Subject: Micro servo for our small helicopters and planes

Hello,

We need a micro analog servo, sold with our models and as a spare, at 200,000 a year. We can pay about 2 US dollars each, bagged with arm and lead. You mould, stamp, turn and assemble electronics in house, and have the usual suppliers for castings, cut and sintered gears, springs, bearings, motors and cables.

Ready to fly it should weigh 7.5 g. Our tray has an opening of 22.2 x 11.6 mm, with two 1.7 mm screws 26.4 mm apart, centred on it. The output axis must stand 8 mm inboard of one screw. There is 17 mm of room below the tray's top face, and 16 mm above it, arm included.

On 6 V we want 0.118 N m at stall and 60 degrees in 0.09 s. Pulses of 1 to 2 ms at 50 Hz must command 90 degrees. The arm takes 0.8 mm pushrod wire at several radii, the farthest 12 mm, and must hold 0.3 kg there. Users must be able to refit it in steps of 10 degrees or finer.

The receiver gives 4.8 to 6 V, and 1 A at most, through a three-way plug of the ZH type with 1.5 mm pitch. The lead must leave at the output's end, since a battery sits against the other, and reach 150 mm. It gets tugged.

The models fly from -10 to 50 °C, in damp air and over dusty ground, but not in rain.

Regards,
Purchasing, model aircraft

# The design

**What the tray and the pushrod demand**

Stall torque at the 12 mm hole is 0.118 / 0.012 = 9.8 N. The steady load is 0.3 x 9.81 x 0.012 = 0.035 N m, so I rate the output at 0.04 N m lasting. Sixty degrees in 0.09 s is 667 degrees a second, or 111 rpm. Heights below are above the case's base; the ears' undersides are at 15.0 mm.

**Fitting a gear train into 22 mm**

1. **The motor stands upright.** A lying motor would need a right-angle stage. A flat can of 8 x 10 x 12 mm takes only 8 mm of the case's length, and leaves room beside it for the position sensor and the board.

2. **Four spur stages, 145:1.** The pairs are 8:31, 10:38, 12:36 and 7:23. Three stages would need 5.25:1 each; at 6 mm centres the pinion's pitch radius is then 6 / 6.25 = 0.96 mm. Over a 1 mm pin that leaves 0.46 mm for tooth roots and rim together, which is too little.

3. **They fold on to two axes.** With a shaft for every wheel, in a row, motor and output would stand 3.9 + 3 x 5.98 = 21.8 mm apart, which fills the opening before any wall is added. Folded, they are 9.9 mm apart. Gears 1 and 3 turn on a steel pin, and gear 2 turns freely on the potentiometer's shaft, under the output gear. The body is 21.8 x 11.2 mm.

4. **A mild motor winding.** The train needs 0.118 / (145 x 0.9^4) = 1.24 mN m; the motor gives 1.25 at 0.52 A. Its 19,000 rpm become 131 rpm at the output. A motor of twice the torque would double the tooth stress and, when reversed, draw well over the receiver's 1 A.

**Teeth that survive a stall**

5. **PEEK for the three loaded gears.** The last mesh carries 0.118 / 0.0046 = 26 N, the one before it 8.9 N. Cut brass would resist better, but these three gears hold about 0.5 cm³: some 4 g in brass, 0.6 g in PEEK. Brass fails the mass, and cutting it fails the price. Face widths grow with the force: 0.7, 1.1, 2.05 and 4.2 mm. I estimate up to 50 MPa at the roots, still to be tested. Acetal yields at about 65 MPa at room temperature but at only 50 MPa at 50 °C, so a hot stall would have almost no margin, and a tooth stripped in flight leaves the model out of control. PEEK still yields at about 85 MPa when that hot, 1.7 times the estimate.

6. **A hardened pin.** Its upper end takes up to 20 N about 2.9 mm from the mesh's middle. That is 58 N mm, or roughly 600 MPa in a 1 mm pin. Soft steel would bend.

**Thin shells that swell**

7. **Plain nylon shells.** Between the output gear and the outside of the tower, 0.46 mm of wall remains; beside the motor, 0.51 mm. Our moulding shop fills that in plain nylon but not in ABS.

8. **Centres set for damp.** Nylon grows about 0.7% from dry to the damp of room air, or 0.04 mm over 6 mm. The three stages with PEEK wheels therefore stand at 5.98 mm, half of that short. The motor pinion and gear 1 are nylon, swell with the case and keep their full 3.9 mm.

9. **One shell holds the centres.** The seats of motor and potentiometer and the pin's press fit are all in the middle case, so no seam comes between them. The gear cover holds the upper ends of pin and output. Lips locate the bottom cover and the raised deck locates the gear cover; both also slow dust.

**Output, feedback and stops**

10. **A plain bush.** The arm can load it with 9.8 x 13.8 / 9.5 = 14 N and the teeth with 19 N. On a journal 4 mm across and 1.9 mm long, 33 N is 4.3 MPa. A ball bearing would cost money for nothing.

11. **A potentiometer under the output.** Its flatted shaft is pressed into the output gear, so the feedback has no play of its own. The socket is held to 1.15 to 1.19 mm for the 1.2 mm shaft. At the tightest it stretches by 0.05 / 1.15 = 4.3%, and PEEK yields at about 5%; a socket of 1.11 mm, which acetal would bear, would stretch by 8.1%. The deck has a separate bearing for the shaft, which keeps tooth forces off the sensor. A magnetic encoder would add cost.

12. **Stops inside the cover.** A 50 degree lug runs in 210 degrees of open groove, giving 160 degrees. That lies beyond the commanded 90 and within the 220 degree track.

13. **A 40-tooth spline.** It sets the arm in 9 degree steps. Five 0.9 mm holes lie 4.4 to 12 mm from the axis.

**Board and lead**

14. A board of 9.75 x 9 mm lies under the potentiometer, beside the motor. An eight-pin controller drives a four-transistor bridge. The board's lower face lies only 0.1 mm inside the open seam, so the lead, the motor's two wires and the potentiometer's pins are all soldered from one side.

15. The lead leaves between a sloping sill and a tongue 0.65 mm apart. They squeeze its 0.85 mm wires by a quarter, so a tug should stop there and not at the solder.

**Making 200,000 a year**

- Shells: injection moulded nylon, with half a degree of draft on most walls. The middle case is cored from below; the bottom cover's slot has 3 degree sides where the tool shuts off.
- Gears 1 to 3 and output gear: injection moulded in three-plate tools, with gates sunk into their undersides so that no scar rubs. Gear 1 is nylon, the rest PEEK, which needs tools heated to about 180 °C.
- Motor pinion and arm: injection moulded nylon.
- Board: FR4, etched, placed and reflowed in panels.
- Bought: motor, potentiometer, 1 x 11 mm pin, three 1.0 x 13 case screws, a 1.7 x 5 arm screw, ribbon, plug and contacts.

**Assembly and service**

1. Press the pin through the deck.
2. Press the pinion on the motor. Fit motor and potentiometer from below, each with a dab of glue.
3. Drop in gears 1, 2 and 3.
4. Back the potentiometer's shaft with an anvil and press on the output gear, its lug midway between the stops.
5. Grease the teeth and fit the gear cover.
6. Put the board, with the finished lead soldered on, over the potentiometer's pins; solder these and the motor's wires.
7. Fit the bottom cover. Drive two screws up and one down; each passes through two shells into the third.
8. Test, then fit the arm and its screw.

For service, the arm and three screws come off and the gear cover lifts. The output gear must be pulled to reach the gears below it.

**Check against the brief**

- Mass 7.5 g: the design figure is 7.5 g with no reserve; to be tested by weighing.
- Screws: met, holes 26.4 mm apart, axis 8.0 mm from one.
- Opening: met up to room air, 0.2 mm free all round when dry and then about 0.12 mm along the length. Not shown for lasting damp, where nylon grows more: 0.4 / 21.8 = 1.8% would fill the opening. That growth must be measured, and the shells shortened if it comes close.
- Room: met, 15.0 mm below the tray's face and 13.9 mm above it, over the arm screw's head.
- Stall 0.118 N m: 0.119 N m calculated at 90% a stage; to be tested.
- 60 degrees in 0.09 s: 0.076 s at free speed, which leaves 0.014 s for the start; to be tested.
- Travel 90 degrees: met mechanically, with 35 degrees to spare each way; the controller's program is to be tested.
- Hold 0.3 kg at 12 mm: 0.035 against 0.04 N m; to be tested hot.
- Pushrod holes and arm steps: met, 0.9 mm holes out to 12 mm, and 9 degrees.
- Current below 1 A: twice the stall current would be 1.04 A, but the running motor's own voltage stays below the supply's, so I estimate 0.95 A at full reversal; to be tested. If it draws over 1 A, the controller must pause before reversing.
- Plug: met, three ways at 1.5 mm pitch. Supply of 4.8 to 6 V: to be tested, with no reserve above 6 V.
- Lead: met, about 170 mm, from the output's end. Its grip is to be tested.
- -10 to 50 °C, damp and dust: to be tested. There are lips but no seals.
- Price: not costed. Moulded gears, plain bearings, a potentiometer, tapping screws and a stock motor serve it; PEEK doesn't.

Weak spots still open:

- PEEK is dearer than acetal. If it costs 100 dollars a kilogram, the gears' 0.6 g come to 6 cents before runners; the true price has to be costed. Its wear, its fit when damp and its press fit are to be tested.
- Lost motion at the arm is estimated at 2 degrees, and more when damp. Please tell us whether your models can bear that.
- A few first-stage meshes may run tight; the final current and noise test must find them, and their share has to be worked out from the tolerances.
- Driven into a stop at stall, the lug presses with 0.118 / 0.0032 = 37 N on about 1 mm². That can mark a hot, damp rib, so lug and ribs need a larger contact face before release.
- There is no fuse, as is usual in servos this small, so only the receiver's limit of 1 A holds back a shorted transistor. The board must get a fuse, unless you can confirm that the receiver cuts off by itself.
- A jammed arm at full drive puts 6 x 0.52 = 3.1 W into the motor, next to the battery. When the output has been stuck for one second, the controller must therefore drive the motor for only a third of the time. That would give about the lasting 0.04 N m and leave 3.1 / 3 = 1.0 W. Full drive should return when the output moves toward its command, or is called the other way. This fallback still has to be programmed. The motor's heat is to be tested.

Please don't sell or fly the servo until its gears and the controller's fallback have passed a stall test at 50 °C with damp gears, since gear 1 stays nylon, which damp weakens further. Its root stress has to be worked out first; if nylon can't carry it, gear 1 must be PEEK too.

design.py (build123d, millimetres) builds the pieces and their assembly, and ends with product, the parts list, where each made piece names the folder of its shop programs. Its other words: bodies: what moves as one, the first standing still; joins: how the copies of a body hold; joints: a tree, each at 0 in the pose drawn; couples: gears, screws, belts and cables; cables: drawn only; order: each copy with the way it comes from, and how far; show: about six seconds of the product at work; yearly: how many are made in a year; spec: the ratings, loads, sizes and flows of such a product; drives: what moves each axis; tools: tool points with their payload; tolerances: datums, sizes and fits that matter, by piece. Part 1 of 2:

FILE: design.py
"""7.5 g micro analog servo: three shells, four spur stages, motor, potentiometer, amplifier board, arm and lead."""

import collections
import functools
import math

from build123d import *


# ---- Case, outside. The output axis is the origin, and the lead leaves toward +x.
WIDTH = 11.2
MOTOR_END, LEAD_END = -16.1, 5.7
LENGTH, CASE_X = LEAD_END - MOTOR_END, (LEAD_END + MOTOR_END) / 2
CORNER_R, EDGE_R, CREASE_R = 0.9, 0.2, 0.25
BLEND_R, WAIST_R = 0.12, 0.25  # at the feet of the towers' steps, and where the two towers meet
DRAFT, END_DRAFT, SHUT_OFF = 0.5, 1, 3
SLOPE = math.tan(math.radians(DRAFT))
LOWER_SEAM, UPPER_SEAM = 6.2, 13.5
CHAMFER_X, CHAMFER_Z = 0.6, 1.1
STEP_X, STEP_Z = 3.3, 3.2
LEDGE_Z, RISER_X, RISER_Z = 16.5, -13.6, 17.6
ROOF_X, ROOF_Z = -10.7, 19.6
TOWER_D, TOWER_Z = 10.9, 23.5
CROWN_D, CROWN_Z = 8.8, 24.7
TURRET_W = 5.8
PAD_W, PAD_Z = 3.4, 23.8
PIP_D, PIP_Z, PIP_TAPER = 2.1, 24.5, 8
EAR_Z, EAR_T, EAR_W, EAR_L, EAR_R = 15.0, 1.0, 8.2, 4.3, 2.0
EAR_HOLE_D, EAR_HOLE_PITCH = 2.0, 26.4

# ---- Case, inside
WALL, SIDE_WALL = 0.7, 1.0
SWELL = 0.007  # of the nylon shells, from dry as moulded to damp in room air
FIT, LEAD_IN, SMALL_LEAD_IN = 0.05, 0.15, 0.1  # gap a side at lips and pockets; chamfer of a mouth, and of a short seat
RUN, SLIP, SNUG, PRESS = 0.03, 0.03, 0.02, 0.04  # on the diameter of small bores
INSIDE_R = 0.25
REBATE, LIP_H, LIP_GAP = 0.5, 0.8, 0.1  # wall left outside a lip; height of the lips; room at their ends
CORNER_LIP_X, CORNER_LIP_Y, SIDE_LIP_X = -12.8, 1.5, (-3.9, 1.5)
DECK_UNDER, DECK_TOP, WELL_Z = 13.0, 14.1, 13.8  # the first wheel turns in a well of the deck
PIN_BOSS_D, PIN_BOSS_Z, THRUST_D = 2.3, 14.3, 2.9
PARTITION_T, MOTOR_PAD_W = 0.7, 2.8
TIP_GAP = 0.12  # between a wheel's teeth and the wall
TURRET_LEAD_IN = 0.4
BUSH_D, STOP_RING_D, STOP_RIB_T = 5.2, 7.6, 1.2
NOTCH_W = 3.1
JAW_X, GRIP_GAP, SILL_LAND = 5.4, 0.65, 0.2  # the tongue's jaw and the sill slope at 45 degrees and squeeze the lead by a quarter
KEY_W = 2.6  # the rib that keys the potentiometer, stops the board and backs the tongue
REST_X, REST_W, REST_Y = (-4.6, 2.2), 0.7, 4.1  # ribs above and below the board's edges

# ---- Screws: thread, length, head diameter, head height
CASE_SCREW = (1.0, 13, 2.0, 1.1)
ARM_SCREW = (1.7, 5, 3.0, 0.7)
CASE_SCREW_PITCH, ARM_SCREW_PITCH = 0.35, 0.6
SCREW_INSET = 1.2
UPPER_SCREW = (MOTOR_END + SCREW_INSET, 0)
LOWER_SCREWS = [(LEAD_END - SCREW_INSET, side * (WIDTH / 2 - SCREW_INSET)) for side in (-1, 1)]
CLEAR_D, PILOT_D, PILOT_DEPTH, BOSS_R = 1.3, 0.85, 3.5, 1.2

# ---- Gear train, 145:1 in all, with a pressure angle of 25 degrees. Shift, addenda and thinning are in modules; the wheel takes the opposite shift.
# The first stage's teeth are thinner and its pinion's shorter, because the pinion grows as it is pressed on the motor's shaft.
Stage = collections.namedtuple("Stage", "module pinion wheel shift pinion_addendum wheel_addendum thinning")
STAGES = [Stage(0.2, 8, 31, 0.4, 0.82, 1.16, 0.13), Stage(0.25, 10, 38, 0.4, 0.92, 1.15, 0.06),
          Stage(0.25, 12, 36, 0.3, 0.97, 1.06, 0.06), Stage(0.4, 7, 23, 0.3, 0.91, 0.99, 0.04)]
PRESSURE_ANGLE, ROOT_GAP, ROOT_ROUND = 25, 0.22, 0.25  # the last two in modules
# The PEEK wheels' centres are short by half of the shells' swell; the first pair is nylon, and swells with the shells
CENTRES = [stage.module * (stage.pinion + stage.wheel) / 2 * (1 - SWELL / 2 if number else 1) for number, stage in enumerate(STAGES)]
WHEEL_R = [stage.module * (stage.wheel / 2 - stage.shift + stage.wheel_addendum) for stage in STAGES]
PIN_X = -CENTRES[3]
MOTOR_X = PIN_X - CENTRES[0]
PIN_D, PIN_L, PIN_SEAT_Z = 1.0, 11, 24.1  # pressed right through the deck, on to the partition
FLOAT, END_PLAY, WHEEL_GAP = 0.03, 0.1, 0.2  # between thrust faces, over each stack of gears, and between wheels
FACE_W = [0.7, 1.1, 2.05, 4.2]
GEAR_Z = [WELL_Z + LEAD_IN + sum(FACE_W[:k]) + k * WHEEL_GAP for k in range(4)]  # undersides of gears 1 to 3 and of the output gear
GEAR_TOP = TOWER_Z - WALL - END_PLAY
FIRST_GEAR_SEAT = PIN_BOSS_Z + FLOAT - GEAR_Z[0]
GATE_R, DIMPLE_D, DIMPLE_DEPTH = 2.2, 1.1, 0.35  # each gear's gate lies sunk in its underside
WEB_RECESS_D, WEB_RECESS_DEPTH = 6.6, 0.7  # coring under the third wheel
PINION_Z, PINION_HUB_D, PINION_HUB_H, PINION_H = 13.55, 1.18, 0.5, 1.95

# ---- Output gear and arm
SPLINE_D, SPLINE_ROOT_D, SPLINE_TEETH, SPLINE_Z = 3.95, 3.65, 40, 27.6
JOURNAL_D, JOURNAL_PLAY, JOURNAL_Z = 4.0, 0.06, 24.8
RECESS_D, HUB_CORE_D, RECESS_DEPTH = 5.4, 3.2, 2.8  # coring under the output gear
GATE_STEP_D = 7.2  # the sunk ring round it that takes the gate
LUG_ARC, LUG_H, FREE_TRAVEL = 50, 1.2, 160
TRAVEL = 90
ARM_ANGLE = 135
ARM_Z, ARM_TOP, ARM_T = 25.0, 28.8, 1.4
HUB_D, ARM_ROOT_W, ARM_TIP_W = 6.4, 5.2, 4.0
ARM_HOLE_D, ARM_HOLES, ARM_HOLE_PITCH, ARM_REACH = 0.9, 5, 1.9, 12.0
HEAD_RECESS_D, HEAD_SEAT_Z = 4.4, 28.2
ARM_PILOT_D, ARM_CLEAR_D, ARM_PILOT_DEPTH = 1.4, 1.9, 5.0

# ---- Motor, flat can 8 x 10 x 12
MOTOR_D, MOTOR_FLATS, MOTOR_L, MOTOR_CAP_L = 10, 8, 12, 1.6
MOTOR_BUSH_D, MOTOR_NOSE, MOTOR_TAIL = 3.0, 0.45, 0.25
MOTOR_SHAFT_D, MOTOR_SHAFT_L, MOTOR_SHAFT_BACK, MOTOR_PLAY = 0.8, 2.5, 11.7, 0.01
MOTOR_POCKET_D, MOTOR_EDGE = 10.18, 0.3  # at the seam, where the draft leaves it widest
ARMATURE_D, ARMATURE_L, AIR_GAP = 6.0, 7.0, 0.2
MOTOR_TAG_X, MOTOR_TAG_Y, MOTOR_TAG_Z = 3.3, 3.4, 1.5
TAG_L, TAG_W, TAG_T = 0.8, 0.8, 0.2  # solder tags

# ---- Potentiometer
POT_D, POT_H, POT_TAIL, POT_TAIL_W = 8.8, 3.2, 4.9, 5.4
POT_BUSH_D, POT_BUSH_H, POT_KEY_X = 3.0, 0.7, 4.2
POT_ARC = 220  # of its track
POT_SHAFT_D, POT_FLAT, POT_FLAT_Z, POT_SHAFT_Z = 1.2, 0.35, 19.4, 21.6
POT_ROTOR_D, POT_ROTOR_T, POT_FLOAT = 6.0, 0.8, 0.3  # it floats further each way than the output can, so thrust ends in the case
POT_PIN_X, POT_PIN_PITCH, POT_PIN_W, POT_PIN_TAIL = -4.55, 1.8, 0.45, 0.7  # three shouldered pins stand in the board

# ---- Amplifier board, and the places of its wire pads
BOARD_X0, BOARD_X1, BOARD_W, BOARD_T, BOARD_Z = -5.6, 4.15, 9.0, 0.8, 6.3
BOARD_TOP = BOARD_Z + BOARD_T
BOARD_CUT_X, BOARD_CUT_Y = 2.7, 2.6  # corners cut back for the screw bosses
BOARD_HOLE_D = 0.7
LEAD_PAD_X, LEAD_PAD_PITCH = 2.3, 1.4
MOTOR_PAD_X, MOTOR_PAD_Y = -4.4, 3.5
INNER_WIRE_D, WIRE_BOW = 0.5, 3

# ---- Lead and plug (three ways at the 1.5 mm pitch of JST ZH)
WIRE_D = 0.85
LEAD_EXIT = [((3.2, 0, 4.95), (1, 0, -1)), ((4.9, 0, 3.25), (1, 0, -1)), ((6.8, 0, 2.45), (1, 0, 0))]  # over the sill, under the tongue
COIL_R, COIL_Z, COIL_TURNS = 3.3, 3.8, 6
COIL_START, COIL_END = (16.9, 0.0), (18.5, -15.4)
LEAD_RISE = [((10.2, 0, 4.2), (1, 0, 0.7)), ((13.5, 0, 6.1), (1, 0, 0.5))]  # points and headings from the case to the coil
LEAD_TAIL = [((21.5, -16.6, 4.5), (0.1, -0.55, -1)), ((19.4, -19.5, 1.7), (-1, -1, -0.45)), ((15, -22.3, 1.1), (-1, -0.5, 0)),
             ((8.6, -24.7, 1.1), (-1, -0.2, 0)), ((1.8, -25, 1.5), (-1, 0, 0.03))]  # and from the coil to the plug
PLUG_X, PLUG_Y = -1.5, -25.0
PLUG_L, PLUG_W, PLUG_H, PLUG_PITCH = 4.9, 5.2, 2.5, 1.5
PLUG_KEEL, PLUG_FLANGE_W, PLUG_FLANGE_T, PLUG_RIB = 0.6, 6.5, 0.6, 0.3
CONTACT_W, CONTACT_L, CONTACT_PIN_D = 1.0, 3.6, 0.5
CONTACT_Z = (PLUG_H + PLUG_KEEL) / 2

UP = (Align.CENTER, Align.CENTER, Align.MIN)
DOWN = (Align.CENTER, Align.CENTER, Align.MAX)


# ---------------------------------------------------------------- sketches and plain bodies
def polar(radius, degrees):
    return radius * math.cos(math.radians(degrees)), radius * math.sin(math.radians(degrees))


def above(z):
    return Plane.XY.offset(z)


def below(z):
    return Plane((0, 0, z), x_dir=(1, 0, 0), z_dir=(0, 0, -1))


def plan(plane, inset=0.0):
    """The case's outline, or a line that far inside it."""
    with BuildSketch(plane) as outline:
        with Locations((CASE_X, 0)):
            RectangleRounded(LENGTH - 2 * inset, WIDTH - 2 * inset, max(CORNER_R - inset, 0.25))
    return outline.sketch


def post(place, radius, z0, z1):
    """A round post or core pin with draft: it has that radius at z0 and narrows toward z1."""
    with BuildPart() as body:
        with Locations(above(z0) if z1 > z0 else below(z0)):
            with Locations((place[0], place[1] if z1 > z0 else -place[1])):
                Cone(radius, radius - SLOPE * abs(z1 - z0), abs(z1 - z0), align=UP)
    return body.part


def mouth(place, diameter, z, way, size=LEAD_IN):
    """The lead-in of a hole that starts at z and runs up (1) or down (-1)."""
    with BuildPart() as body:
        with Locations(Plane((*place, z), z_dir=(0, 0, way))):
            Cone(diameter / 2 + size, diameter / 2 - size, 2 * size, align=UP)
    return body.part


def edges_at(part, z):
    return part.edges().filter_by(lambda edge: abs(edge.bounding_box().min.Z - z) < 1e-4 and abs(edge.bounding_box().max.Z - z) < 1e-4)


def teeth(plane, stage, count, shift, addendum, mate_addendum):
    """An involute gear's outline, with one tooth on +x. The roots are fully round, and no deeper than the mate needs."""
    module, angle = stage.module, math.radians(PRESSURE_ANGLE)
    pitch_r = module * count / 2
    base_r, root_r, tip_r = pitch_r * math.cos(angle), pitch_r + module * (shift - mate_addendum - ROOT_GAP), pitch_r + module * (shift + addendum)
    round_r = root_r + module * ROOT_ROUND
    foot_r = max(base_r, round_r)

    def half_tooth(radius):
        roll = math.acos(min(1, base_r / radius))
        return math.degrees((math.pi / 2 + 2 * shift * math.tan(angle) - stage.thinning) / count + math.tan(angle) - angle - math.tan(roll) + roll)

    flank = [foot_r + (tip_r - foot_r) * share for share in (0, 0.2, 0.55, 1)]
    pitch, foot, tip = 360 / count, half_tooth(foot_r), half_tooth(tip_r)
    with BuildSketch(plane) as outline:
        with BuildLine():
            for centre in (k * pitch for k in range(count)):
                for side in (-1, 1):
                    Spline(*[polar(radius, centre + side * half_tooth(radius)) for radius in flank])
                    if round_r < foot_r:
                        Line(polar(round_r, centre + side * foot), polar(foot_r, centre + side * foot))
                Line(polar(tip_r, centre - tip), polar(tip_r, centre + tip))
                ThreePointArc(polar(round_r, centre + foot), polar(root_r, centre + pitch / 2), polar(round_r, centre + pitch - foot))
        make_face()
    return outline.sketch


def pinion_teeth(number, z):
    stage = STAGES[number]
    return teeth(above(z), stage, stage.pinion, stage.shift, stage.pinion_addendum, stage.wheel_addendum)


def wheel_teeth(number):
    stage = STAGES[number]
    return teeth(Plane.XY, stage, stage.wheel, -stage.shift, stage.wheel_addendum, stage.pinion_addendum)


def sector(z, radius, arc):
    """A slice of a disc about the output, even about +x."""
    with BuildSketch(above(z)) as outline:
        with BuildLine():
            Polyline(polar(radius, -arc / 2), (0, 0), polar(radius, arc / 2))
            ThreePointArc(polar(radius, arc / 2), (radius, 0), polar(radius, -arc / 2))
        make_face()
    return outline.sketch


def spline(z, play=0.0):
    """The serration that carries the arm."""
    pitch = 360 / SPLINE_TEETH
    tooth = [(SPLINE_ROOT_D, -0.42), (SPLINE_D, -0.12), (SPLINE_D, 0.12), (SPLINE_ROOT_D, 0.42)]
    with BuildSketch(above(z)) as outline:
        Polygon(*[polar((d + play) / 2, (k + share) * pitch) for k in range(SPLINE_TEETH) for d, share in tooth], align=None)
    return outline.sketch


def shaft_flat(z, play=0.0):
    """The D-shaped tip of the potentiometer's shaft."""
    with BuildSketch(above(z)) as outline:
        Circle((POT_SHAFT_D + play) / 2)
        split(bisect_by=Plane.YZ.offset(POT_FLAT + play / 2), keep=Keep.BOTTOM)
    return outline.sketch


def notch(play=0.0, bottom=STEP_Z):
    """The lead's slot in the bottom cover, seen from the end; with play, the tongue that fills it."""
    top, foot = NOTCH_W / 2 - play, NOTCH_W / 2 - play - (LOWER_SEAM - bottom) * math.tan(math.radians(SHUT_OFF))
    with BuildSketch(Plane.YZ.offset(LEAD_END)) as outline:
        Polygon((-foot, bottom), (foot, bottom), (top, LOWER_SEAM), (-top, LOWER_SEAM), align=None)
    return outline.sketch


def rim_zone(inset, x0, x1, y0=0.0):
    """The two strips of the lower seam, from that inset inward, between x0 and x1 and beyond y0."""
    with BuildSketch(above(LOWER_SEAM)) as zone:
        add(plan(Plane.XY, inset))
        with Locations(*[((x0 + x1) / 2, side * (y0 + WIDTH / 2)) for side in (-1, 1)]):
            Rectangle(x1 - x0, WIDTH, mode=Mode.INTERSECT)
    return zone.sketch


def board_rests(plane, places):
    """Ribs on both side walls that reach over the board's edges."""
    with BuildSketch(plane) as ribs:
        with Locations(*[(x, side * WIDTH / 2) for x in places for side in (-1, 1)]):
            Rectangle(REST_W, WIDTH - 2 * REST_Y)
    return ribs.sketch


# ---------------------------------------------------------------- bottom cover
def bottom_profile():
    """Side view: a deep tray under the motor, a chamfer and a step under the lead. It runs on past the seam."""
    lean, high = math.tan(math.radians(END_DRAFT)), 2 * LOWER_SEAM
    with BuildSketch(Plane.XZ) as profile:
        Polygon((MOTOR_END + lean * LOWER_SEAM, 0), (CHAMFER_X, 0), (STEP_X, CHAMFER_Z), (STEP_X, STEP_Z),
                (LEAD_END - SLOPE * (LOWER_SEAM - STEP_Z), STEP_Z), (LEAD_END + SLOPE * LOWER_SEAM, high), (MOTOR_END - lean * LOWER_SEAM, high), align=None)
    return profile.sketch


@functools.cache
def bottom_skin():
    half = WIDTH / 2
    with BuildPart() as skin:
        extrude(bottom_profile(), amount=WIDTH, both=True)
        with BuildSketch(Plane.YZ):
            Polygon((-half + SLOPE * LOWER_SEAM, 0), (half - SLOPE * LOWER_SEAM, 0), (half, LOWER_SEAM), (-half, LOWER_SEAM), align=None)
        extrude(amount=LENGTH, both=True, mode=Mode.INTERSECT)
        fillet([edge for edge in skin.edges() if edge.bounding_box().max.Z > LOWER_SEAM - 0.01 > edge.bounding_box().min.Z], CORNER_R)
        fillet([edge for edge in skin.edges() if edge.bounding_box().max.Z < CHAMFER_Z + 0.01 and edge.center().X < STEP_X - 0.01], EDGE_R)
    return skin.part


def bottom_room():
    with BuildPart() as room:
        extrude(plan(below(LOWER_SEAM), SIDE_WALL), amount=LOWER_SEAM, taper=DRAFT)
        extrude(offset(bottom_profile(), -WALL, kind=Kind.INTERSECTION, mode=Mode.PRIVATE), amount=WIDTH, both=True, mode=Mode.INTERSECT)
        fillet([edge for edge in room.edges() if edge.bounding_box().max.Z < CHAMFER_Z + WALL and edge.center().X < CHAMFER_X + WALL + 1 and abs(edge.center().X - CHAMFER_X) > WALL], INSIDE_R)
        add(post((MOTOR_X, 0), MOTOR_POCKET_D / 2, LOWER_SEAM, WALL))
        add(post((MOTOR_X, 0), MOTOR_BUSH_D / 2 + TIP_GAP, WALL, WALL - LIP_GAP))  # clears the motor's rear bush
        # Rebates for the middle case's lips, and the ribs that keep the board up
        extrude(rim_zone(REBATE, SIDE_LIP_X[0] - LIP_GAP, SIDE_LIP_X[1] + LIP_GAP), amount=-LIP_H - LIP_GAP)
        extrude(rim_zone(REBATE, MOTOR_END, CORNER_LIP_X + LIP_GAP, CORNER_LIP_Y - LIP_GAP), amount=-LIP_H - LIP_GAP)
        extrude(board_rests(below(LOWER_SEAM), REST_X), amount=LOWER_SEAM, taper=-DRAFT, mode=Mode.SUBTRACT)
        add(post(UPPER_SCREW, MOTOR_X - MOTOR_FLATS / 2 - SLIP - UPPER_SCREW[0], WALL, LOWER_SEAM), mode=Mode.SUBTRACT)
        for place in LOWER_SCREWS:
            add(post(place, BOSS_R, STEP_Z, LOWER_SEAM), mode=Mode.SUBTRACT)
    return room.part


def make_bottom_cover():
    with BuildPart() as cover:
        add(bottom_skin())
        add(bottom_room(), mode=Mode.SUBTRACT)
        # The lead's slot is open through the step, past a sloping sill
        extrude(notch(), amount=STEP_X - LEAD_END, mode=Mode.SUBTRACT)
        foot = JAW_X - GRIP_GAP * math.sqrt(2)
        with BuildSketch(Plane.XZ):
            Polygon((STEP_X - WALL, STEP_Z), (foot - SILL_LAND, STEP_Z), (foot - SILL_LAND, STEP_Z + SILL_LAND),
                    (STEP_X, STEP_Z + foot - STEP_X), (STEP_X - WALL, STEP_Z + foot - STEP_X), align=None)
        extrude(amount=NOTCH_W / 2, both=True)
        add(post(UPPER_SCREW, PILOT_D / 2, LOWER_SEAM, LOWER_SEAM - PILOT_DEPTH), mode=Mode.SUBTRACT)
        add(mouth(UPPER_SCREW, PILOT_D, LOWER_SEAM, -1), mode=Mode.SUBTRACT)
        for place in LOWER_SCREWS:
            add(post(place, CLEAR_D / 2, LOWER_SEAM, STEP_Z), mode=Mode.SUBTRACT)
    return cover.part


# ---------------------------------------------------------------- middle case
def middle_skin():
    with BuildPart() as skin:
        extrude(plan(above(LOWER_SEAM)), amount=UPPER_SEAM - LOWER_SEAM, taper=DRAFT)
        # The deck stands proud of the seam and is the gear cover's spigot
        with BuildSketch(above(UPPER_SEAM)):
            add(plan(Plane.XY, WALL + FIT))
            with Locations(UPPER_SCREW, *LOWER_SCREWS):
                Circle(BOSS_R + LIP_GAP, mode=Mode.SUBTRACT)
        extrude(amount=DECK_TOP - UPPER_SEAM)
        chamfer(edges_at(skin, DECK_TOP), LEAD_IN)
        with Locations((PIN_X, 0, WELL_Z)):
            Cylinder(WHEEL_R[0] + 2 * TIP_GAP, DECK_TOP - WELL_Z, align=UP, mode=Mode.SUBTRACT)
            Cylinder(PIN_BOSS_D / 2, PIN_BOSS_Z - WELL_Z, align=UP)
        with Locations((0, 0, DECK_TOP)):
            Cylinder(THRUST_D / 2, GEAR_Z[1] - FLOAT - DECK_TOP, align=UP)  # carries the second gear, and through it a push on the output
        fillet(edges_at(skin, DECK_TOP).filter_by(lambda edge: edge.is_closed and edge.radius < THRUST_D), INSIDE_R)
    return skin.part


def middle_room():
    depth = DECK_UNDER - LOWER_SEAM
    with BuildPart() as room:
        extrude(plan(above(LOWER_SEAM), SIDE_WALL), amount=depth, taper=DRAFT)
        fillet(edges_at(room, DECK_UNDER), INSIDE_R / 2)
        add(post((MOTOR_X, 0), MOTOR_POCKET_D / 2, LOWER_SEAM, DECK_UNDER))
        # The partition and the pad bear on the motor's flats; the board lies against the partition's end and two ribs
        with BuildSketch(below(DECK_UNDER)):
            with Locations((MOTOR_X + MOTOR_FLATS / 2 + FIT, 0)):
                Rectangle(PARTITION_T, 2 * WIDTH, align=(Align.MIN, Align.CENTER))
            add(board_rests(Plane.XY, REST_X[1:]))
        extrude(amount=DECK_UNDER - BOARD_TOP, taper=DRAFT, mode=Mode.SUBTRACT)
        with BuildSketch(below(DECK_UNDER)):
            with Locations((MOTOR_X - MOTOR_FLATS / 2 - FIT, 0)):
                Rectangle(MOTOR_PAD_W, MOTOR_PAD_W, align=(Align.MAX, Align.CENTER))
        extrude(amount=depth, taper=DRAFT, mode=Mode.SUBTRACT)
        for place in LOWER_SCREWS:
            add(post(place, BOSS_R + SLOPE * depth, DECK_UNDER, LOWER_SEAM), mode=Mode.SUBTRACT)
        # The upper screw runs in a channel that is open toward the motor
        with BuildSketch(above(LOWER_SEAM)):
            with Locations((UPPER_SCREW[0] + BOSS_R, 0)):
                SlotCenterToCenter(2 * BOSS_R, CLEAR_D + LIP_GAP)
        extrude(amount=depth, taper=DRAFT)
    return room.part


def lips(x0, x1, y0):
    """A pair of lips that lead the bottom cover on outside, and the board or the motor in."""
    with BuildPart() as body:
        with BuildSketch(above(LOWER_SEAM)):
            add(rim_zone(REBATE + FIT, x0, x1, y0).moved(Location((0, 0, -LOWER_SEAM))))
            add(plan(Plane.XY, SIDE_WALL), mode=Mode.SUBTRACT)
        extrude(amount=-LIP_H)
        chamfer(edges_at(body, LOWER_SEAM - LIP_H), SMALL_LEAD_IN)
    return body.part


def make_middle_case():
    with BuildPart() as case:
        add(middle_skin())
        add(middle_room(), mode=Mode.SUBTRACT)
        add(lips(*SIDE_LIP_X, SIDE_WALL))
        add(lips(MOTOR_END, CORNER_LIP_X, CORNER_LIP_Y))
        # The tongue closes the bottom cover's notch; its rib keys the potentiometer and stops the board, and their raked end is the lead's jaw
        extrude(notch(FIT), amount=-SIDE_WALL)
        with BuildSketch(below(DECK_UNDER)):
            with Locations((POT_KEY_X + SLIP, 0)):
                Rectangle(LEAD_END - REBATE - POT_KEY_X, KEY_W, align=(Align.MIN, Align.CENTER))
        extrude(amount=DECK_UNDER - STEP_Z, taper=DRAFT)
        with BuildSketch(Plane.XZ):
            Polygon((POT_KEY_X, STEP_Z), (JAW_X, STEP_Z), (POT_KEY_X, STEP_Z + JAW_X - POT_KEY_X), align=None)
        extrude(amount=NOTCH_W, both=True, mode=Mode.SUBTRACT)
        # Seats of the motor and the potentiometer
        for x, diameter, depth in ((MOTOR_X, MOTOR_BUSH_D + SLIP, DECK_TOP - DECK_UNDER), (0, POT_BUSH_D + SLIP, POT_BUSH_H + LIP_GAP)):
            with Locations((x, 0, DECK_UNDER)):
                Cylinder(diameter / 2, depth, align=UP, mode=Mode.SUBTRACT)
            add(mouth((x, 0), diameter, DECK_UNDER, 1), mode=Mode.SUBTRACT)
        with Locations((0, 0, DECK_UNDER)):  # this bearing keeps the teeth's force off the potentiometer
            Cylinder((POT_SHAFT_D + RUN) / 2, GEAR_Z[1] - DECK_UNDER, align=UP, mode=Mode.SUBTRACT)
        add(mouth((0, 0), POT_SHAFT_D + RUN, DECK_UNDER + POT_BUSH_H + LIP_GAP, 1, SMALL_LEAD_IN), mode=Mode.SUBTRACT)
        with Locations((PIN_X, 0, DECK_UNDER)):  # the gear pin's press fit
            Cylinder((PIN_D - PRESS) / 2, PIN_BOSS_Z - DECK_UNDER, align=UP, mode=Mode.SUBTRACT)
        add(mouth((PIN_X, 0), PIN_D - PRESS, PIN_BOSS_Z, -1, SMALL_LEAD_IN), mode=Mode.SUBTRACT)
        # Screw holes
        with Locations((*UPPER_SCREW, DECK_UNDER)):
            Cylinder(CLEAR_D / 2 - FIT, UPPER_SEAM - DECK_UNDER, align=UP, mode=Mode.SUBTRACT)
        for place in LOWER_SCREWS:
            add(post(place, (CLEAR_D + LIP_GAP) / 2, LOWER_SEAM, UPPER_SEAM), mode=Mode.SUBTRACT)
    return case.part


# ---------------------------------------------------------------- gear cover
def cover_profile():
    """Side view: ledge, riser, slope and roof. It runs on past the seam and the ends."""
    with BuildSketch(Plane.XZ) as profile:
        Polygon((MOTOR_END - EAR_L, 0), (LEAD_END + EAR_L, 0), (LEAD_END + EAR_L, ROOF_Z), (ROOF_X, ROOF_Z),
                (RISER_X, RISER_Z), (RISER_X, LEDGE_Z), (MOTOR_END - EAR_L, LEDGE_Z), align=None)
    return profile.sketch


def turret(z, width):
    """The oblong that reaches from the main tower to the gear pin."""
    with BuildSketch(above(z)) as outline:
        with Locations((PIN_X / 2, 0)):
            SlotCenterToCenter(-PIN_X, width)
    return outline.sketch


def feet_at(part, z):
    """The edges round whatever stands on the level z."""
    level = part.faces().filter_by(Plane.XY).filter_by_position(Axis.Z, z - 0.01, z + 0.01)
    return [edge for face in level for wire in face.inner_wires() for edge in wire.edges()]


def plinth(outline, height, radius, taper=0):
    """A step with a round edge and a blended foot, to stand on the level of its outline."""
    z = outline.bounding_box().min.Z
    with BuildPart() as body:
        extrude(outline, amount=height, taper=taper)
        with Locations((0, 0, z)):
            Box(LENGTH, LENGTH, WALL, align=DOWN)
        fillet(feet_at(body, z), radius)
        fillet(edges_at(body, z + height), radius)
        split(bisect_by=above(z))
    return body.part


def towers():
    with BuildPart() as body:
        with BuildSketch(above(ROOF_Z - EDGE_R)) as outline:
            Circle(TOWER_D / 2)
            add(turret(0, TURRET_W))
            fillet(outline.vertices().filter_by_position(Axis.X, PIN_X + 1, -1), WAIST_R)
        extrude(amount=TOWER_Z - ROOF_Z + EDGE_R, taper=DRAFT)
        fillet(edges_at(body, TOWER_Z), EDGE_R)
        with Locations((0, 0, TOWER_Z)):
            Cylinder(CROWN_D / 2, CROWN_Z - TOWER_Z, align=UP)
        fillet(edges_at(body, CROWN_Z), EDGE_R)
        fillet(feet_at(body, TOWER_Z), BLEND_R)
        add(plinth(turret(TOWER_Z, PAD_W), PAD_Z - TOWER_Z, BLEND_R))
        with BuildSketch(above(PAD_Z), mode=Mode.PRIVATE) as pip:
            with Locations((PIN_X, 0)):
                Circle(PIP_D / 2)
        add(plinth(pip.sketch, PIP_Z - PAD_Z, BLEND_R, PIP_TAPER))
        add(plinth(turret(ROOF_Z, TURRET_W - FIT), 1, BLEND_R))
    return body.part


def ears():
    with BuildPart() as body:
        with BuildSketch(above(EAR_Z)):
            with Locations((CASE_X, 0)):
                RectangleRounded(LENGTH + 2 * EAR_L, EAR_W, EAR_R)
        extrude(amount=EAR_T)
        fillet(edges_at(body, EAR_Z + EAR_T), EDGE_R)
        with Locations((CASE_X, 0, EAR_Z)):
            with GridLocations(EAR_HOLE_PITCH, 0, 2, 1):
                Cylinder(EAR_HOLE_D / 2, EAR_T, align=UP, mode=Mode.SUBTRACT)
    return body.part


@functools.cache
def cover_skin():
    with BuildPart() as skin:
        extrude(plan(above(EAR_Z)), amount=ROOF_Z - EAR_Z, taper=DRAFT)
        extrude(cover_profile(), amount=WIDTH, both=True, mode=Mode.INTERSECT)
        fillet(skin.edges().filter_by(Axis.Y).filter_by_position(Axis.X, RISER_X - FIT, ROOF_X + FIT), CREASE_R)
        rim = [edge for edge in skin.edges() if edge.bounding_box().min.Z > LEDGE_Z - 0.01 and not (edge.length > WIDTH - 1 and abs(edge.center().Y) < 0.01)]
        fillet(rim, EDGE_R)
        extrude(plan(above(UPPER_SEAM)), amount=EAR_Z - UPPER_SEAM)
        add(towers())
        add(ears())
        roots = skin.edges().filter_by_position(Axis.Z, EAR_Z + 0.01, EAR_Z + EAR_T + 0.01)
        fillet([edge for edge in roots if abs(abs(edge.center().X - CASE_X) - LENGTH / 2) < FIT and abs(edge.center().Y) < EAR_W / 2 + 0.01], BLEND_R)
    return skin.part


def cover_room():
    roof, ceiling = ROOF_Z - WALL, TOWER_Z - WALL
    with BuildPart() as room:
        extrude(plan(above(UPPER_SEAM), WALL), amount=roof - UPPER_SEAM, taper=DRAFT)
        extrude(offset(cover_profile(), -WALL, kind=Kind.INTERSECTION, mode=Mode.PRIVATE), amount=WIDTH, both=True, mode=Mode.INTERSECT)
        add(post(UPPER_SCREW, BOSS_R, LEDGE_Z, UPPER_SEAM), mode=Mode.SUBTRACT)
        for place in LOWER_SCREWS:
            add(post(place, BOSS_R + FIT / 2, roof, UPPER_SEAM), mode=Mode.SUBTRACT)
        # Walls and bosses are hollowed round the large wheels
        for x, stage, top in ((0, 1, roof), (PIN_X, 2, GEAR_Z[3] + END_PLAY)):
            add(post((x, 0), WHEEL_R[stage] + TIP_GAP + SLOPE * (GEAR_Z[stage] - UPPER_SEAM), UPPER_SEAM, top))
        add(post((0, 0), WHEEL_R[3] + TIP_GAP, roof, ceiling))
        extrude(turret(roof, TURRET_W - 2 * WALL), amount=ceiling - roof, taper=DRAFT)
        add(mouth((PIN_X, 0), TURRET_W - 2 * WALL + FIT, roof, 1, TURRET_LEAD_IN))
        # The lug sweeps in a groove round the output's bush, which stays whole; two ribs across the groove are the stops
        with BuildSketch(above(ceiling)):
            Circle(STOP_RING_D / 2)
            Circle(BUSH_D / 2, mode=Mode.SUBTRACT)
            for side, align in ((1, Align.MIN), (-1, Align.MAX)):
                Rectangle(STOP_RING_D, STOP_RIB_T, side * (FREE_TRAVEL + LUG_ARC) / 2, (Align.MIN, align), Mode.SUBTRACT)
        extrude(amount=CROWN_Z - TOWER_Z)
    return room.part


def make_gear_cover():
    ceiling = TOWER_Z - WALL
    with BuildPart() as cover:
        add(cover_skin())
        add(cover_room(), mode=Mode.SUBTRACT)
        # The output's plain bearing, and the blind seat of the gear pin under the pip
        for x, diameter, top in ((0, JOURNAL_D + JOURNAL_PLAY, CROWN_Z), (PIN_X, PIN_D + SNUG, PIN_SEAT_Z)):
            with Locations((x, 0, ceiling)):
                Cylinder(diameter / 2, top - ceiling, align=UP, mode=Mode.SUBTRACT)
            add(mouth((x, 0), diameter, ceiling, 1, SMALL_LEAD_IN), mode=Mode.SUBTRACT)
        add(post(UPPER_SCREW, CLEAR_D / 2, UPPER_SEAM, LEDGE_Z), mode=Mode.SUBTRACT)
        for place in LOWER_SCREWS:
            add(post(place, PILOT_D / 2, UPPER_SEAM, UPPER_SEAM + PILOT_DEPTH), mode=Mode.SUBTRACT)
            add(mouth(place, PILOT_D, UPPER_SEAM, 1), mode=Mode.SUBTRACT)
    return cover.part


# ---------------------------------------------------------------- gears
def make_motor_pinion():
    """The shaft runs right through, and backs the teeth. The round crown takes the press and the gate."""
    bore = MOTOR_SHAFT_D - PRESS
    with BuildPart() as pinion:
        extrude(pinion_teeth(0, 0), amount=PINION_H - PINION_HUB_H)
        with Locations((0, 0, PINION_H)):
            Cylinder(PINION_HUB_D / 2, PINION_HUB_H, align=DOWN)
        Cylinder(bore / 2, PINION_H, align=UP, mode=Mode.SUBTRACT)
        add(mouth((0, 0), bore, 0, 1, SMALL_LEAD_IN), mode=Mode.SUBTRACT)
    return pinion.part


def compound_gear(stage, top, shaft_d, seat=0.0):
    """The wheel of one stage under the pinion of the next, loose on its shaft. Its thrust face lies that far up in a seat."""
    height = top - GEAR_Z[stage]
    with BuildPart() as gear:
        extrude(wheel_teeth(stage), amount=FACE_W[stage])
        extrude(pinion_teeth(stage + 1, FACE_W[stage]), amount=height - FACE_W[stage])
        Cylinder((shaft_d + RUN) / 2, height, align=UP, mode=Mode.SUBTRACT)
        add(mouth((0, 0), shaft_d + RUN, seat, 1, SMALL_LEAD_IN), mode=Mode.SUBTRACT)
    return gear.part


def make_gear_1():
    with BuildPart() as gear:
        add(compound_gear(0, GEAR_Z[2] - FLOAT, PIN_D, FIRST_GEAR_SEAT))
        Cylinder(PIN_BOSS_D / 2 + LIP_GAP, FIRST_GEAR_SEAT, align=UP, mode=Mode.SUBTRACT)  # the wheel hangs round the pin's boss
        add(post((GATE_R, 0), DIMPLE_D / 2, 0, DIMPLE_DEPTH), mode=Mode.SUBTRACT)
    return gear.part


def make_gear_2():
    with BuildPart() as gear:
        add(compound_gear(1, GEAR_Z[3] - FLOAT, POT_SHAFT_D))
        add(post((GATE_R, 0), DIMPLE_D / 2, 0, DIMPLE_DEPTH), mode=Mode.SUBTRACT)
    return gear.part


def make_gear_3():
    with BuildPart() as gear:
        add(compound_gear(2, GEAR_TOP, PIN_D))
        with BuildSketch():  # cored from below, to even the walls and to sink the gate
            Circle(WEB_RECESS_D / 2)
            Circle(HUB_CORE_D / 2, mode=Mode.SUBTRACT)
        extrude(amount=WEB_RECESS_DEPTH, mode=Mode.SUBTRACT)
    return gear.part


def make_output_gear():
    base = GEAR_Z[3]
    with BuildPart() as gear:
        extrude(wheel_teeth(3), amount=FACE_W[3])
        with BuildSketch(above(FACE_W[3])):  # thrust collar, against the end of the bush
            Circle(BUSH_D / 2 - LIP_GAP / 2)
        extrude(amount=GEAR_TOP - base - FACE_W[3])
        Cylinder(JOURNAL_D / 2, JOURNAL_Z - base, align=UP)
        extrude(spline(JOURNAL_Z - base), amount=SPLINE_Z - JOURNAL_Z)
        with BuildSketch(Plane.XZ):  # lead-in for the arm
            Polygon((SPLINE_D / 2 - 2 * LEAD_IN, SPLINE_Z - base), (SPLINE_D, SPLINE_Z - base), (SPLINE_D, SPLINE_Z - base - SPLINE_D / 2 - 2 * LEAD_IN), align=None)
        revolve(axis=Axis.Z, mode=Mode.SUBTRACT)
        with BuildSketch(above(FACE_W[3])):  # stop lug, outside the bush
            add(sector(0, STOP_RING_D / 2 - LIP_GAP, LUG_ARC))
            Circle(BUSH_D / 2 + LIP_GAP, mode=Mode.SUBTRACT)
        extrude(amount=LUG_H, dir=(0, 0, 1))
        for diameter, depth in ((RECESS_D, RECESS_DEPTH), (GATE_STEP_D, DIMPLE_DEPTH)):  # cored from below, to even the walls and to sink the gate
            with BuildSketch():
                Circle(diameter / 2)
                Circle(HUB_CORE_D / 2, mode=Mode.SUBTRACT)
            extrude(amount=depth, mode=Mode.SUBTRACT)
        # The socket is tight, so that the feedback has no play; its floor seats on the shaft's tip
        Cylinder((POT_SHAFT_D - PRESS) / 2, POT_FLAT_Z + 2 * LEAD_IN - base, align=UP, mode=Mode.SUBTRACT)
        extrude(shaft_flat(0, -PRESS), amount=POT_SHAFT_Z - base, mode=Mode.SUBTRACT)
        add(mouth((0, 0), POT_SHAFT_D - PRESS, 0, 1), mode=Mode.SUBTRACT)
        add(post((0, 0), ARM_PILOT_D / 2, SPLINE_Z - base, SPLINE_Z - base - ARM_PILOT_DEPTH), mode=Mode.SUBTRACT)
        add(mouth((0, 0), ARM_PILOT_D, SPLINE_Z - base, -1), mode=Mode.SUBTRACT)
    return gear.part


# ---------------------------------------------------------------- arm
def arm_skin():
    height = ARM_TOP - ARM_Z
    lean = math.degrees(math.asin((ARM_ROOT_W - ARM_TIP_W) / 2 / ARM_REACH))
    root, tip = polar(ARM_ROOT_W / 2, 90 - lean), polar(ARM_TIP_W / 2, 90 - lean)
    with BuildPart() as skin:
        with BuildSketch(above(height - ARM_T)):
            Circle(HUB_D / 2)
            Polygon((root[0], -root[1]), (ARM_REACH + tip[0], -tip[1]), (ARM_REACH + tip[0], tip[1]), root, align=None)
            with Locations((ARM_REACH, 0)):
                Circle(ARM_TIP_W / 2)
        extrude(amount=ARM_T)
        Cylinder(HUB_D / 2, height - ARM_T, align=UP)
        fillet(edges_at(skin, height) + edges_at(skin, 0), EDGE_R)
    return skin.part


def make_arm():
    height = ARM_TOP - ARM_Z
    with BuildPart() as arm:
        add(arm_skin())
        extrude(spline(0, SNUG), amount=SPLINE_Z - ARM_Z, mode=Mode.SUBTRACT)
        add(mouth((0, 0), SPLINE_ROOT_D + 2 * LEAD_IN - FIT, 0, 1), mode=Mode.SUBTRACT)
        with Locations((0, 0, height)):
            CounterBoreHole(ARM_CLEAR_D / 2, HEAD_RECESS_D / 2, ARM_TOP - HEAD_SEAT_Z)
        with Locations(*[(ARM_REACH - k * ARM_HOLE_PITCH, 0, height) for k in range(ARM_HOLES)]):
            Hole(ARM_HOLE_D / 2)
    return arm.part


# ---------------------------------------------------------------- amplifier board
BOARD_OUTLINE = [(BOARD_X0, -BOARD_W / 2), (BOARD_CUT_X, -BOARD_W / 2), (BOARD_X1, -BOARD_CUT_Y), (BOARD_X1, BOARD_CUT_Y), (BOARD_CUT_X, BOARD_W / 2), (BOARD_X0, BOARD_W / 2)]


def make_board():
    with BuildPart() as board:
        with BuildSketch():
            Polygon(*BOARD_OUTLINE, align=None)
            with Locations((POT_PIN_X, 0)):
                with GridLocations(0, POT_PIN_PITCH, 1, 3):
                    Circle(BOARD_HOLE_D / 2, mode=Mode.SUBTRACT)
        extrude(amount=BOARD_T)
    return board.part


# ---------------------------------------------------------------- bought parts
def motor_section(z):
    with BuildSketch(below(z)) as outline:
        Circle(MOTOR_D / 2)
        Rectangle(MOTOR_FLATS, MOTOR_D, mode=Mode.INTERSECT)
    return outline.sketch


def make_motor_can():
    """Can, magnets and front bush; the front face is z = 0."""
    with BuildPart() as can:
        extrude(motor_section(0), amount=MOTOR_L - MOTOR_CAP_L)
        chamfer(edges_at(can, 0), MOTOR_EDGE)
        Cylinder(MOTOR_BUSH_D / 2, MOTOR_NOSE, align=UP)
        with Locations((0, 0, -WALL)):
            Cylinder(ARMATURE_D / 2 + AIR_GAP, MOTOR_L, align=DOWN, mode=Mode.SUBTRACT)
        Cylinder((MOTOR_SHAFT_D + MOTOR_PLAY) / 2, MOTOR_L, mode=Mode.SUBTRACT)
    return can.part


def make_motor_cap():
    """End cap with the rear bush and two solder tags."""
    with BuildPart() as cap:
        extrude(motor_section(MOTOR_CAP_L - MOTOR_L), amount=MOTOR_CAP_L)
        with Locations((0, 0, -MOTOR_L)):
            Cylinder(MOTOR_BUSH_D / 2, MOTOR_TAIL, align=DOWN)
        with Locations((0, 0, MOTOR_CAP_L - MOTOR_L)):
            Cylinder((MOTOR_SHAFT_D + MOTOR_PLAY) / 2, MOTOR_SHAFT_BACK + FIT + MOTOR_CAP_L - MOTOR_L, align=DOWN, mode=Mode.SUBTRACT)
        with Locations(*[(MOTOR_TAG_X, side * MOTOR_TAG_Y, MOTOR_TAG_Z - DECK_UNDER) for side in (-1, 1)]):
            Box(2 * TAG_L, TAG_W, TAG_T)
    return cap.part


def make_motor_rotor():
    with BuildPart() as rotor:
        with Locations((0, 0, MOTOR_SHAFT_L)):
            Cylinder(MOTOR_SHAFT_D / 2, MOTOR_SHAFT_L + MOTOR_SHAFT_BACK, align=DOWN)
        chamfer(edges_at(rotor, MOTOR_SHAFT_L), MOTOR_SHAFT_D / 10)
        with Locations((0, 0, -WALL - AIR_GAP)):
            Cylinder(ARMATURE_D / 2, ARMATURE_L, align=DOWN)
            Cylinder(MOTOR_BUSH_D / 4, MOTOR_L - MOTOR_CAP_L - WALL - AIR_GAP - 2 * FIT, align=DOWN)  # commutator
    return rotor.part

def make_pot_body():
    """Housing with its key flat, bush and three pins; the face that seats is z = 0."""
    with BuildPart() as body:
        with BuildSketch(below(0)):
            Circle(POT_D / 2)
            Rectangle(POT_TAIL, POT_TAIL_W, align=(Align.MAX, Align.CENTER))
            split(bisect_by=Plane.YZ.offset(POT_KEY_X), keep=Keep.BOTTOM)
        extrude(amount=POT_H)
        Cylinder(POT_BUSH_D / 2, POT_BUSH_H, align=UP)
        chamfer(edges_at(body, POT_BUSH_H), LEAD_IN)
        with Locations((0, 0, -POT_H / 2)):
            Cylinder(POT_ROTOR_D / 2 + AIR_GAP, POT_ROTOR_T + 2 * POT_FLOAT, mode=Mode.SUBTRACT)
            Cylinder((POT_SHAFT_D + 2 * RUN) / 2, POT_D, mode=Mode.SUBTRACT)
        with Locations((POT_PIN_X, 0, -POT_H)):
            with GridLocations(0, POT_PIN_PITCH, 1, 3):
                Box(TAG_T, 2 * POT_PIN_W, DECK_UNDER - POT_H - BOARD_TOP, align=DOWN)
                Box(TAG_T, POT_PIN_W, DECK_UNDER - POT_H - BOARD_Z + POT_PIN_TAIL, align=DOWN)
    return body.part


def make_pot_shaft():
    """Its tail shows at the back of the housing, where an anvil backs it while the output gear is pressed on."""
    with BuildPart() as shaft:
        with Locations((0, 0, -POT_H)):
            Cylinder(POT_SHAFT_D / 2, POT_FLAT_Z - DECK_UNDER + POT_H, align=UP)
        with Locations((0, 0, -POT_H / 2)):
            Cylinder(POT_ROTOR_D / 2, POT_ROTOR_T)  # wiper carrier
        extrude(shaft_flat(POT_FLAT_Z - DECK_UNDER), amount=POT_SHAFT_Z - POT_FLAT_Z)
        chamfer(edges_at(shaft, POT_SHAFT_Z - DECK_UNDER), SMALL_LEAD_IN)
    return shaft.part


def make_gear_pin():
    with BuildPart() as pin:
        Cylinder(PIN_D / 2, PIN_L, align=UP)
        chamfer(pin.edges().filter_by(GeomType.CIRCLE), PIN_D / 10)
    return pin.part


def tapping_screw(thread, length, head_d, head_h):
    """Pan head with a cross recess; the face that bears is z = 0."""
    with BuildPart() as screw:
        Cylinder(head_d / 2, head_h, align=UP)
        fillet(edges_at(screw, head_h), 0.45 * head_h)
        Cylinder(thread / 2, length, align=DOWN)
        chamfer(edges_at(screw, -length), thread / 4)
        for plane in (Plane.XZ, Plane.YZ):
            with BuildSketch(plane):
                Polygon((-0.1 * head_d, 0.15 * head_h), (0.1 * head_d, 0.15 * head_h), (0.33 * head_d, head_h), (-0.33 * head_d, head_h), align=None)
            extrude(amount=0.08 * head_d, both=True, mode=Mode.SUBTRACT)
    return screw.part


def make_case_screw():
    return tapping_screw(*CASE_SCREW)


def make_arm_screw():
    return tapping_screw(*ARM_SCREW)


def make_plug_housing():
    """Socket housing of the JST ZH type; the wires enter at x = 0, and it mates toward -x."""
    back, front = (Align.MAX, Align.CENTER, Align.MAX), (Align.MIN, Align.CENTER, Align.MIN)
    with BuildPart() as plug:
        with Locations((0, 0, PLUG_H)):
            Box(PLUG_L, PLUG_W, PLUG_H - PLUG_KEEL, align=back)
            Box(PLUG_FLANGE_T, PLUG_FLANGE_W, PLUG_H, align=back)
        with Locations((-PLUG_L, 0, 0)):
            Box(PLUG_KEEL + PLUG_RIB, PLUG_W, PLUG_KEEL, align=front)
        with Locations((0, 0, PLUG_H - PLUG_KEEL)):  # polarising ribs
            Box(PLUG_L - 2 * PLUG_KEEL, PLUG_W + 2 * PLUG_RIB, PLUG_KEEL, align=back)
        with Locations((-PLUG_L, 0, PLUG_KEEL)):  # groove between the keel and the mouths
            Box(PLUG_RIB, PLUG_W, PLUG_RIB, align=front, mode=Mode.SUBTRACT)
        with Locations(Plane.YZ.offset(-PLUG_L)):
            with Locations(*[(k * PLUG_PITCH, CONTACT_Z) for k in (-1, 0, 1)]):
                Cone(CONTACT_W / 2, CONTACT_PIN_D / 2, PLUG_RIB, align=UP, mode=Mode.SUBTRACT)
                Cylinder(CONTACT_PIN_D / 2, PLUG_L, align=UP, mode=Mode.SUBTRACT)
        with Locations(*[(0, k * PLUG_PITCH, CONTACT_Z) for k in (-1, 0, 1)]):
            Box(PLUG_L - PLUG_KEEL, CONTACT_W, CONTACT_W, align=(Align.MAX, Align.CENTER, Align.CENTER), mode=Mode.SUBTRACT)
    return plug.part


def make_plug_contact():
    """Crimped socket contact; its mouth is x = 0."""
    with BuildPart() as contact:
        Box(CONTACT_L, CONTACT_W, CONTACT_W, align=(Align.MIN, Align.CENTER, Align.CENTER))
        with Locations(Plane.YZ):
            Cylinder(CONTACT_PIN_D / 2, CONTACT_L / 2, align=UP, mode=Mode.SUBTRACT)
    return contact.part


# ---------------------------------------------------------------- places of the gears, and ways of the wires
def pinion_angle(stage, wheel_angle, toward):
    """How a stage's pinion stands in mesh with its wheel; toward is its bearing from the wheel."""
    pinion, wheel = STAGES[stage].pinion, STAGES[stage].wheel
    return (toward + 180 + (180 - wheel * (wheel_angle - toward)) / pinion) % (360 / pinion)


GEAR_3_ANGLE = pinion_angle(3, 0, 180)
GEAR_2_ANGLE = pinion_angle(2, GEAR_3_ANGLE, 0)
GEAR_1_ANGLE = pinion_angle(1, GEAR_2_ANGLE, 180)
PINION_ANGLE = pinion_angle(0, GEAR_1_ANGLE, 180)


def coil_point(degrees):
    """A point of the stowed coil and the way the lead runs there; 0 is the top of the first turn."""
    share, turn = degrees / (360 * COIL_TURNS), math.radians(degrees)
    rise = Vector(*COIL_END) - Vector(*COIL_START)
    point = Vector(*COIL_START, COIL_Z) + rise * share + Vector(math.sin(turn), 0, math.cos(turn)) * COIL_R
    return point, Vector(math.cos(turn), 0, -math.sin(turn)) * COIL_R + rise / (2 * math.pi * COIL_TURNS)


def lead_wire(k):
    """One wire of the ribbon, from its pad over the sill and through the coil to its contact: -1 black, 0 red, 1 white."""
    coil = [coil_point(degrees) for degrees in range(0, 360 * COIL_TURNS + 1, 45)]
    way = [([LEAD_PAD_X - WIRE_D / 2, k * LEAD_PAD_PITCH, BOARD_Z - WIRE_D / 2], [1, -0.3 * k, -0.35])]
    for point, heading in LEAD_EXIT + LEAD_RISE + coil + LEAD_TAIL:
        heading = Vector(heading).normalized()
        across = (Vector(0, 1, 0) - heading * heading.Y).normalized()
        way.append((list(Vector(point) + across * (k * WIRE_D)), list(heading)))
    for x in (PLUG_X, PLUG_X - PLUG_L + PLUG_KEEL + CONTACT_L):
        way.append(([x, PLUG_Y + k * PLUG_PITCH, CONTACT_Z], [-1, 0, 0]))
    return way


def motor_wire(side):
    """From a motor tag, in a slack bow under the board, up to its pad. Both ends lie open until the bottom cover goes on."""
    tag = [MOTOR_X + MOTOR_TAG_X + TAG_L, side * MOTOR_TAG_Y, MOTOR_TAG_Z]
    pad = [MOTOR_PAD_X, side * MOTOR_PAD_Y, BOARD_Z - INNER_WIRE_D / 2]
    return [(tag, [1, 0, 0]), ([MOTOR_PAD_X + WIRE_BOW, side * MOTOR_TAG_Y, (MOTOR_TAG_Z + pad[2]) / 2], [0, 0, 1]), (pad, [-1, 0, 0.2])]


def cable(diameter, finish, way):
    return {"d": diameter, "finish": finish, "through": [["case", point, heading] for point, heading in way]}


if __name__ == "__main__":
    case_screw, contact = make_case_screw(), make_plug_contact()
    assembly = Compound(children=[
        Location((0, 0, 0)) * make_middle_case(),  # Middle case-1
        Location((0, 0, 0)) * make_bottom_cover(),  # Bottom cover-1
        Location((0, 0, 0)) * make_gear_cover(),  # Gear cover-1
        Location((MOTOR_X, 0, DECK_UNDER)) * make_motor_can(),  # Motor can-1
        Location((MOTOR_X, 0, DECK_UNDER)) * make_motor_cap(),  # Motor end cap-1
        Location((MOTOR_X, 0, DECK_UNDER)) * make_motor_rotor(),  # Motor rotor-1
        Location((MOTOR_X, 0, PINION_Z), (0, 0, PINION_ANGLE)) * make_motor_pinion(),  # Motor pinion-1
        Location((0, 0, DECK_UNDER)) * make_pot_body(),  # Potentiometer-1
        Location((0, 0, DECK_UNDER)) * make_pot_shaft(),  # Potentiometer shaft-1
        Location((PIN_X, 0, DECK_UNDER)) * make_gear_pin(),  # Gear pin-1
        Location((PIN_X, 0, GEAR_Z[0]), (0, 0, GEAR_1_ANGLE)) * make_gear_1(),  # First gear-1
        Location((0, 0, GEAR_Z[1]), (0, 0, GEAR_2_ANGLE)) * make_gear_2(),  # Second gear-1
        Location((PIN_X, 0, GEAR_Z[2]), (0, 0, GEAR_3_ANGLE)) * make_gear_3(),  # Third gear-1
        Location((0, 0, GEAR_Z[3])) * make_output_gear(),  # Output gear-1
        Location((0, 0, ARM_Z), (0, 0, ARM_ANGLE)) * make_arm(),  # Arm-1
        Location((0, 0, HEAD_SEAT_Z)) * make_arm_screw(),  # Arm screw-1
        Location((0, 0, BOARD_Z)) * make_board(),  # Amplifier board-1
        Location((*UPPER_SCREW, LEDGE_Z)) * case_screw,  # Case screw-1
        *[Location((*place, STEP_Z), (180, 0, 0)) * case_screw for place in LOWER_SCREWS],  # Case screw
        Location((PLUG_X, PLUG_Y, 0)) * make_plug_housing(),  # Plug housing-1
        *[Location((PLUG_X - PLUG_L + PLUG_KEEL, PLUG_Y + k * PLUG_PITCH, CONTACT_Z)) * contact for k in (-1, 0, 1)],  # Plug contact
    ])

# 1.25 mN m through 145:1, at 90% a stage, is the servo's stall torque. Reversed at full speed, the motor takes twice its stall current
MOTOR = "brushed DC motor for micro servos, 8 x 10 x 12, knurled shaft 0.8, 6 V, 19000 rpm, 0.52 A and 1.25 mN m at stall"
POTENTIOMETER = f"servo potentiometer 9 mm, 5k linear, {POT_ARC} degrees, board pins, hardened shaft 1.2 with flat, end float 0.6"
PLUG = "three-way plug of the JST ZH type with crimp contacts, 1.5 mm pitch, for 6 V 1 A supply and signal"
STALL_TORQUE = 0.118  # N m at 6 V
PRESS_BAND, SOCKET_BAND, BORE_BAND = [-0.03, 0.03], [-0.01, 0.03], [-0.02, 0.05]  # under and over; a tighter socket would overstretch PEEK
BUSH_BAND, JOURNAL_BAND = [-0.04, 0.05], [-0.06, 0.01]
SEAT_ZONE = 0.09
OUTER_HOLE = [*polar(ARM_REACH, ARM_ANGLE), ARM_TOP - ARM_T / 2]


def hinge(name, x, z):
    return {"name": name, "type": "hinge", "on": "case", "moves": name, "at": [x, 0, z], "axis": [0, 0, 1]}


def mesh(stage, follows, drive, pinion, wheel):
    return {"follows": follows, "drive": drive, "ratio": -STAGES[stage].wheel / STAGES[stage].pinion, "between": [pinion, wheel]}


def self_tapping(screw, pitch):
    return [{"male": True, "d": screw[0], "pitch": -pitch, "from": [0, 0, 0], "to": [0, 0, -screw[1]]}]


product = {
    "name": "7.5 g micro analog RC servo",
    "yearly": 200000,
    "pieces": {
        # The shells are nylon, not ABS, which needs walls of 0.9: round the motor and the wheels they are 0.45 to 0.5
        "Middle case": {"folder": "middle_case", "material": "PA6", "finish": "black plastic"},
        "Bottom cover": {"folder": "bottom_cover", "material": "PA6", "finish": "black plastic"},
        "Gear cover": {"folder": "gear_cover", "material": "PA6", "finish": "black plastic"},
        # The three gears that bear the large forces are PEEK, which stays strong at 50 °C; the two fast, thin ones are nylon
        "Motor pinion": {"folder": "motor_pinion", "material": "PA6", "finish": "white plastic"},
        "First gear": {"folder": "first_gear", "material": "PA6", "finish": "white plastic"},
        "Second gear": {"folder": "second_gear", "material": "PEEK", "finish": "white plastic"},
        "Third gear": {"folder": "third_gear", "material": "PEEK", "finish": "white plastic"},
        "Output gear": {"folder": "output_gear", "material": "PEEK", "finish": "white plastic"},
        "Arm": {"folder": "arm", "material": "PA6", "finish": "white plastic"},
        "Amplifier board": {"folder": "amplifier_board", "material": "FR4", "finish": "green plastic"},
        "Motor can": {"bought": MOTOR, "material": "steel", "finish": "zinc steel", "grams": 1.9},
        "Motor end cap": {"bought": MOTOR, "material": "PA6", "finish": "black plastic", "grams": 0.2},
        "Motor rotor": {"bought": MOTOR, "material": "steel", "finish": "copper", "grams": 0.7},
        "Potentiometer": {"bought": POTENTIOMETER, "material": "PBT-GF30", "finish": "green plastic", "grams": 0.38},
        "Potentiometer shaft": {"bought": POTENTIOMETER, "material": "stainless steel 420", "finish": "steel", "grams": 0.12},
        "Gear pin": {"bought": f"hardened and ground dowel pin {PIN_D:g} m6 x {PIN_L}, steel", "material": "bearing steel 100Cr6", "finish": "steel", "grams": 0.07},
        "Case screw": {"bought": "micro tapping screw 1.0 x 13, cross pan head 2.0", "material": "steel", "finish": "blackened steel", "grams": 0.09, "threads": self_tapping(CASE_SCREW, CASE_SCREW_PITCH)},
        "Arm screw": {"bought": "micro tapping screw 1.7 x 5, cross pan head 3.0", "material": "steel", "finish": "blackened steel", "grams": 0.11, "threads": self_tapping(ARM_SCREW, ARM_SCREW_PITCH)},
        "Plug housing": {"bought": PLUG, "material": "PA6", "finish": "white plastic", "grams": 0.05},
        "Plug contact": {"bought": PLUG, "material": "phosphor bronze", "finish": "tin", "grams": 0.015},
    },
    "bodies": {
        "case": ["Middle case-1"],
        "output": ["Output gear-1", "Potentiometer shaft-1", "Arm-1", "Arm screw-1"],
        "third gear": ["Third gear-1"],
        "second gear": ["Second gear-1"],
        "first gear": ["First gear-1"],
        "rotor": ["Motor rotor-1", "Motor pinion-1"],
    },
    # The motor is shut in between the deck and the floor; the potentiometer stands on the board, and that on the bottom cover's ribs. The glue only keeps them still.
    # The wires are soldered to pads and tags, and crimped in the plug's contacts; here they only end there
    "joins": [
        ["Potentiometer-1", "Middle case-1", "glue"],
        ["Motor can-1", "Middle case-1", "glue"],
        ["Gear pin-1", "Middle case-1", "press"],
        ["Amplifier board-1", "Potentiometer-1", "solder"],
        ["Motor pinion-1", "Motor rotor-1", "press"],  # on a knurl, which is drawn plain
        ["Output gear-1", "Potentiometer shaft-1", "press"],  # the flat carries the turn
    ],
    "joints": [
        {**hinge("output", 0, CROWN_Z), "range": [-TRAVEL / 2, TRAVEL / 2]},  # as commanded; the lug meets its ribs only at half of FREE_TRAVEL
        hinge("third gear", PIN_X, GEAR_Z[2]),
        hinge("second gear", 0, GEAR_Z[1]),  # it spins on the potentiometer's shaft, not on the case itself
        hinge("first gear", PIN_X, GEAR_Z[0]),
        hinge("rotor", MOTOR_X, DECK_UNDER),
    ],
    # Teeth and bores carry silicone grease, which is not drawn
    "couples": [
        mesh(3, "third gear", "output", "Third gear-1", "Output gear-1"),
        mesh(2, "second gear", "third gear", "Second gear-1", "Third gear-1"),
        mesh(1, "first gear", "second gear", "First gear-1", "Second gear-1"),
        mesh(0, "rotor", "first gear", "Motor pinion-1", "First gear-1"),
    ],
    # 0.09 s for 60 degrees on 6 V; a third of the stall torque may last
    "drives": [{"joint": "output", "by": ["Motor can-1", "Motor rotor-1"], "rated": 0.04, "peak": STALL_TORQUE, "speed": 667, "brake": False}],
    "tools": [{"on": "Arm-1", "at": OUTER_HOLE, "payload_kg": 0.3}],
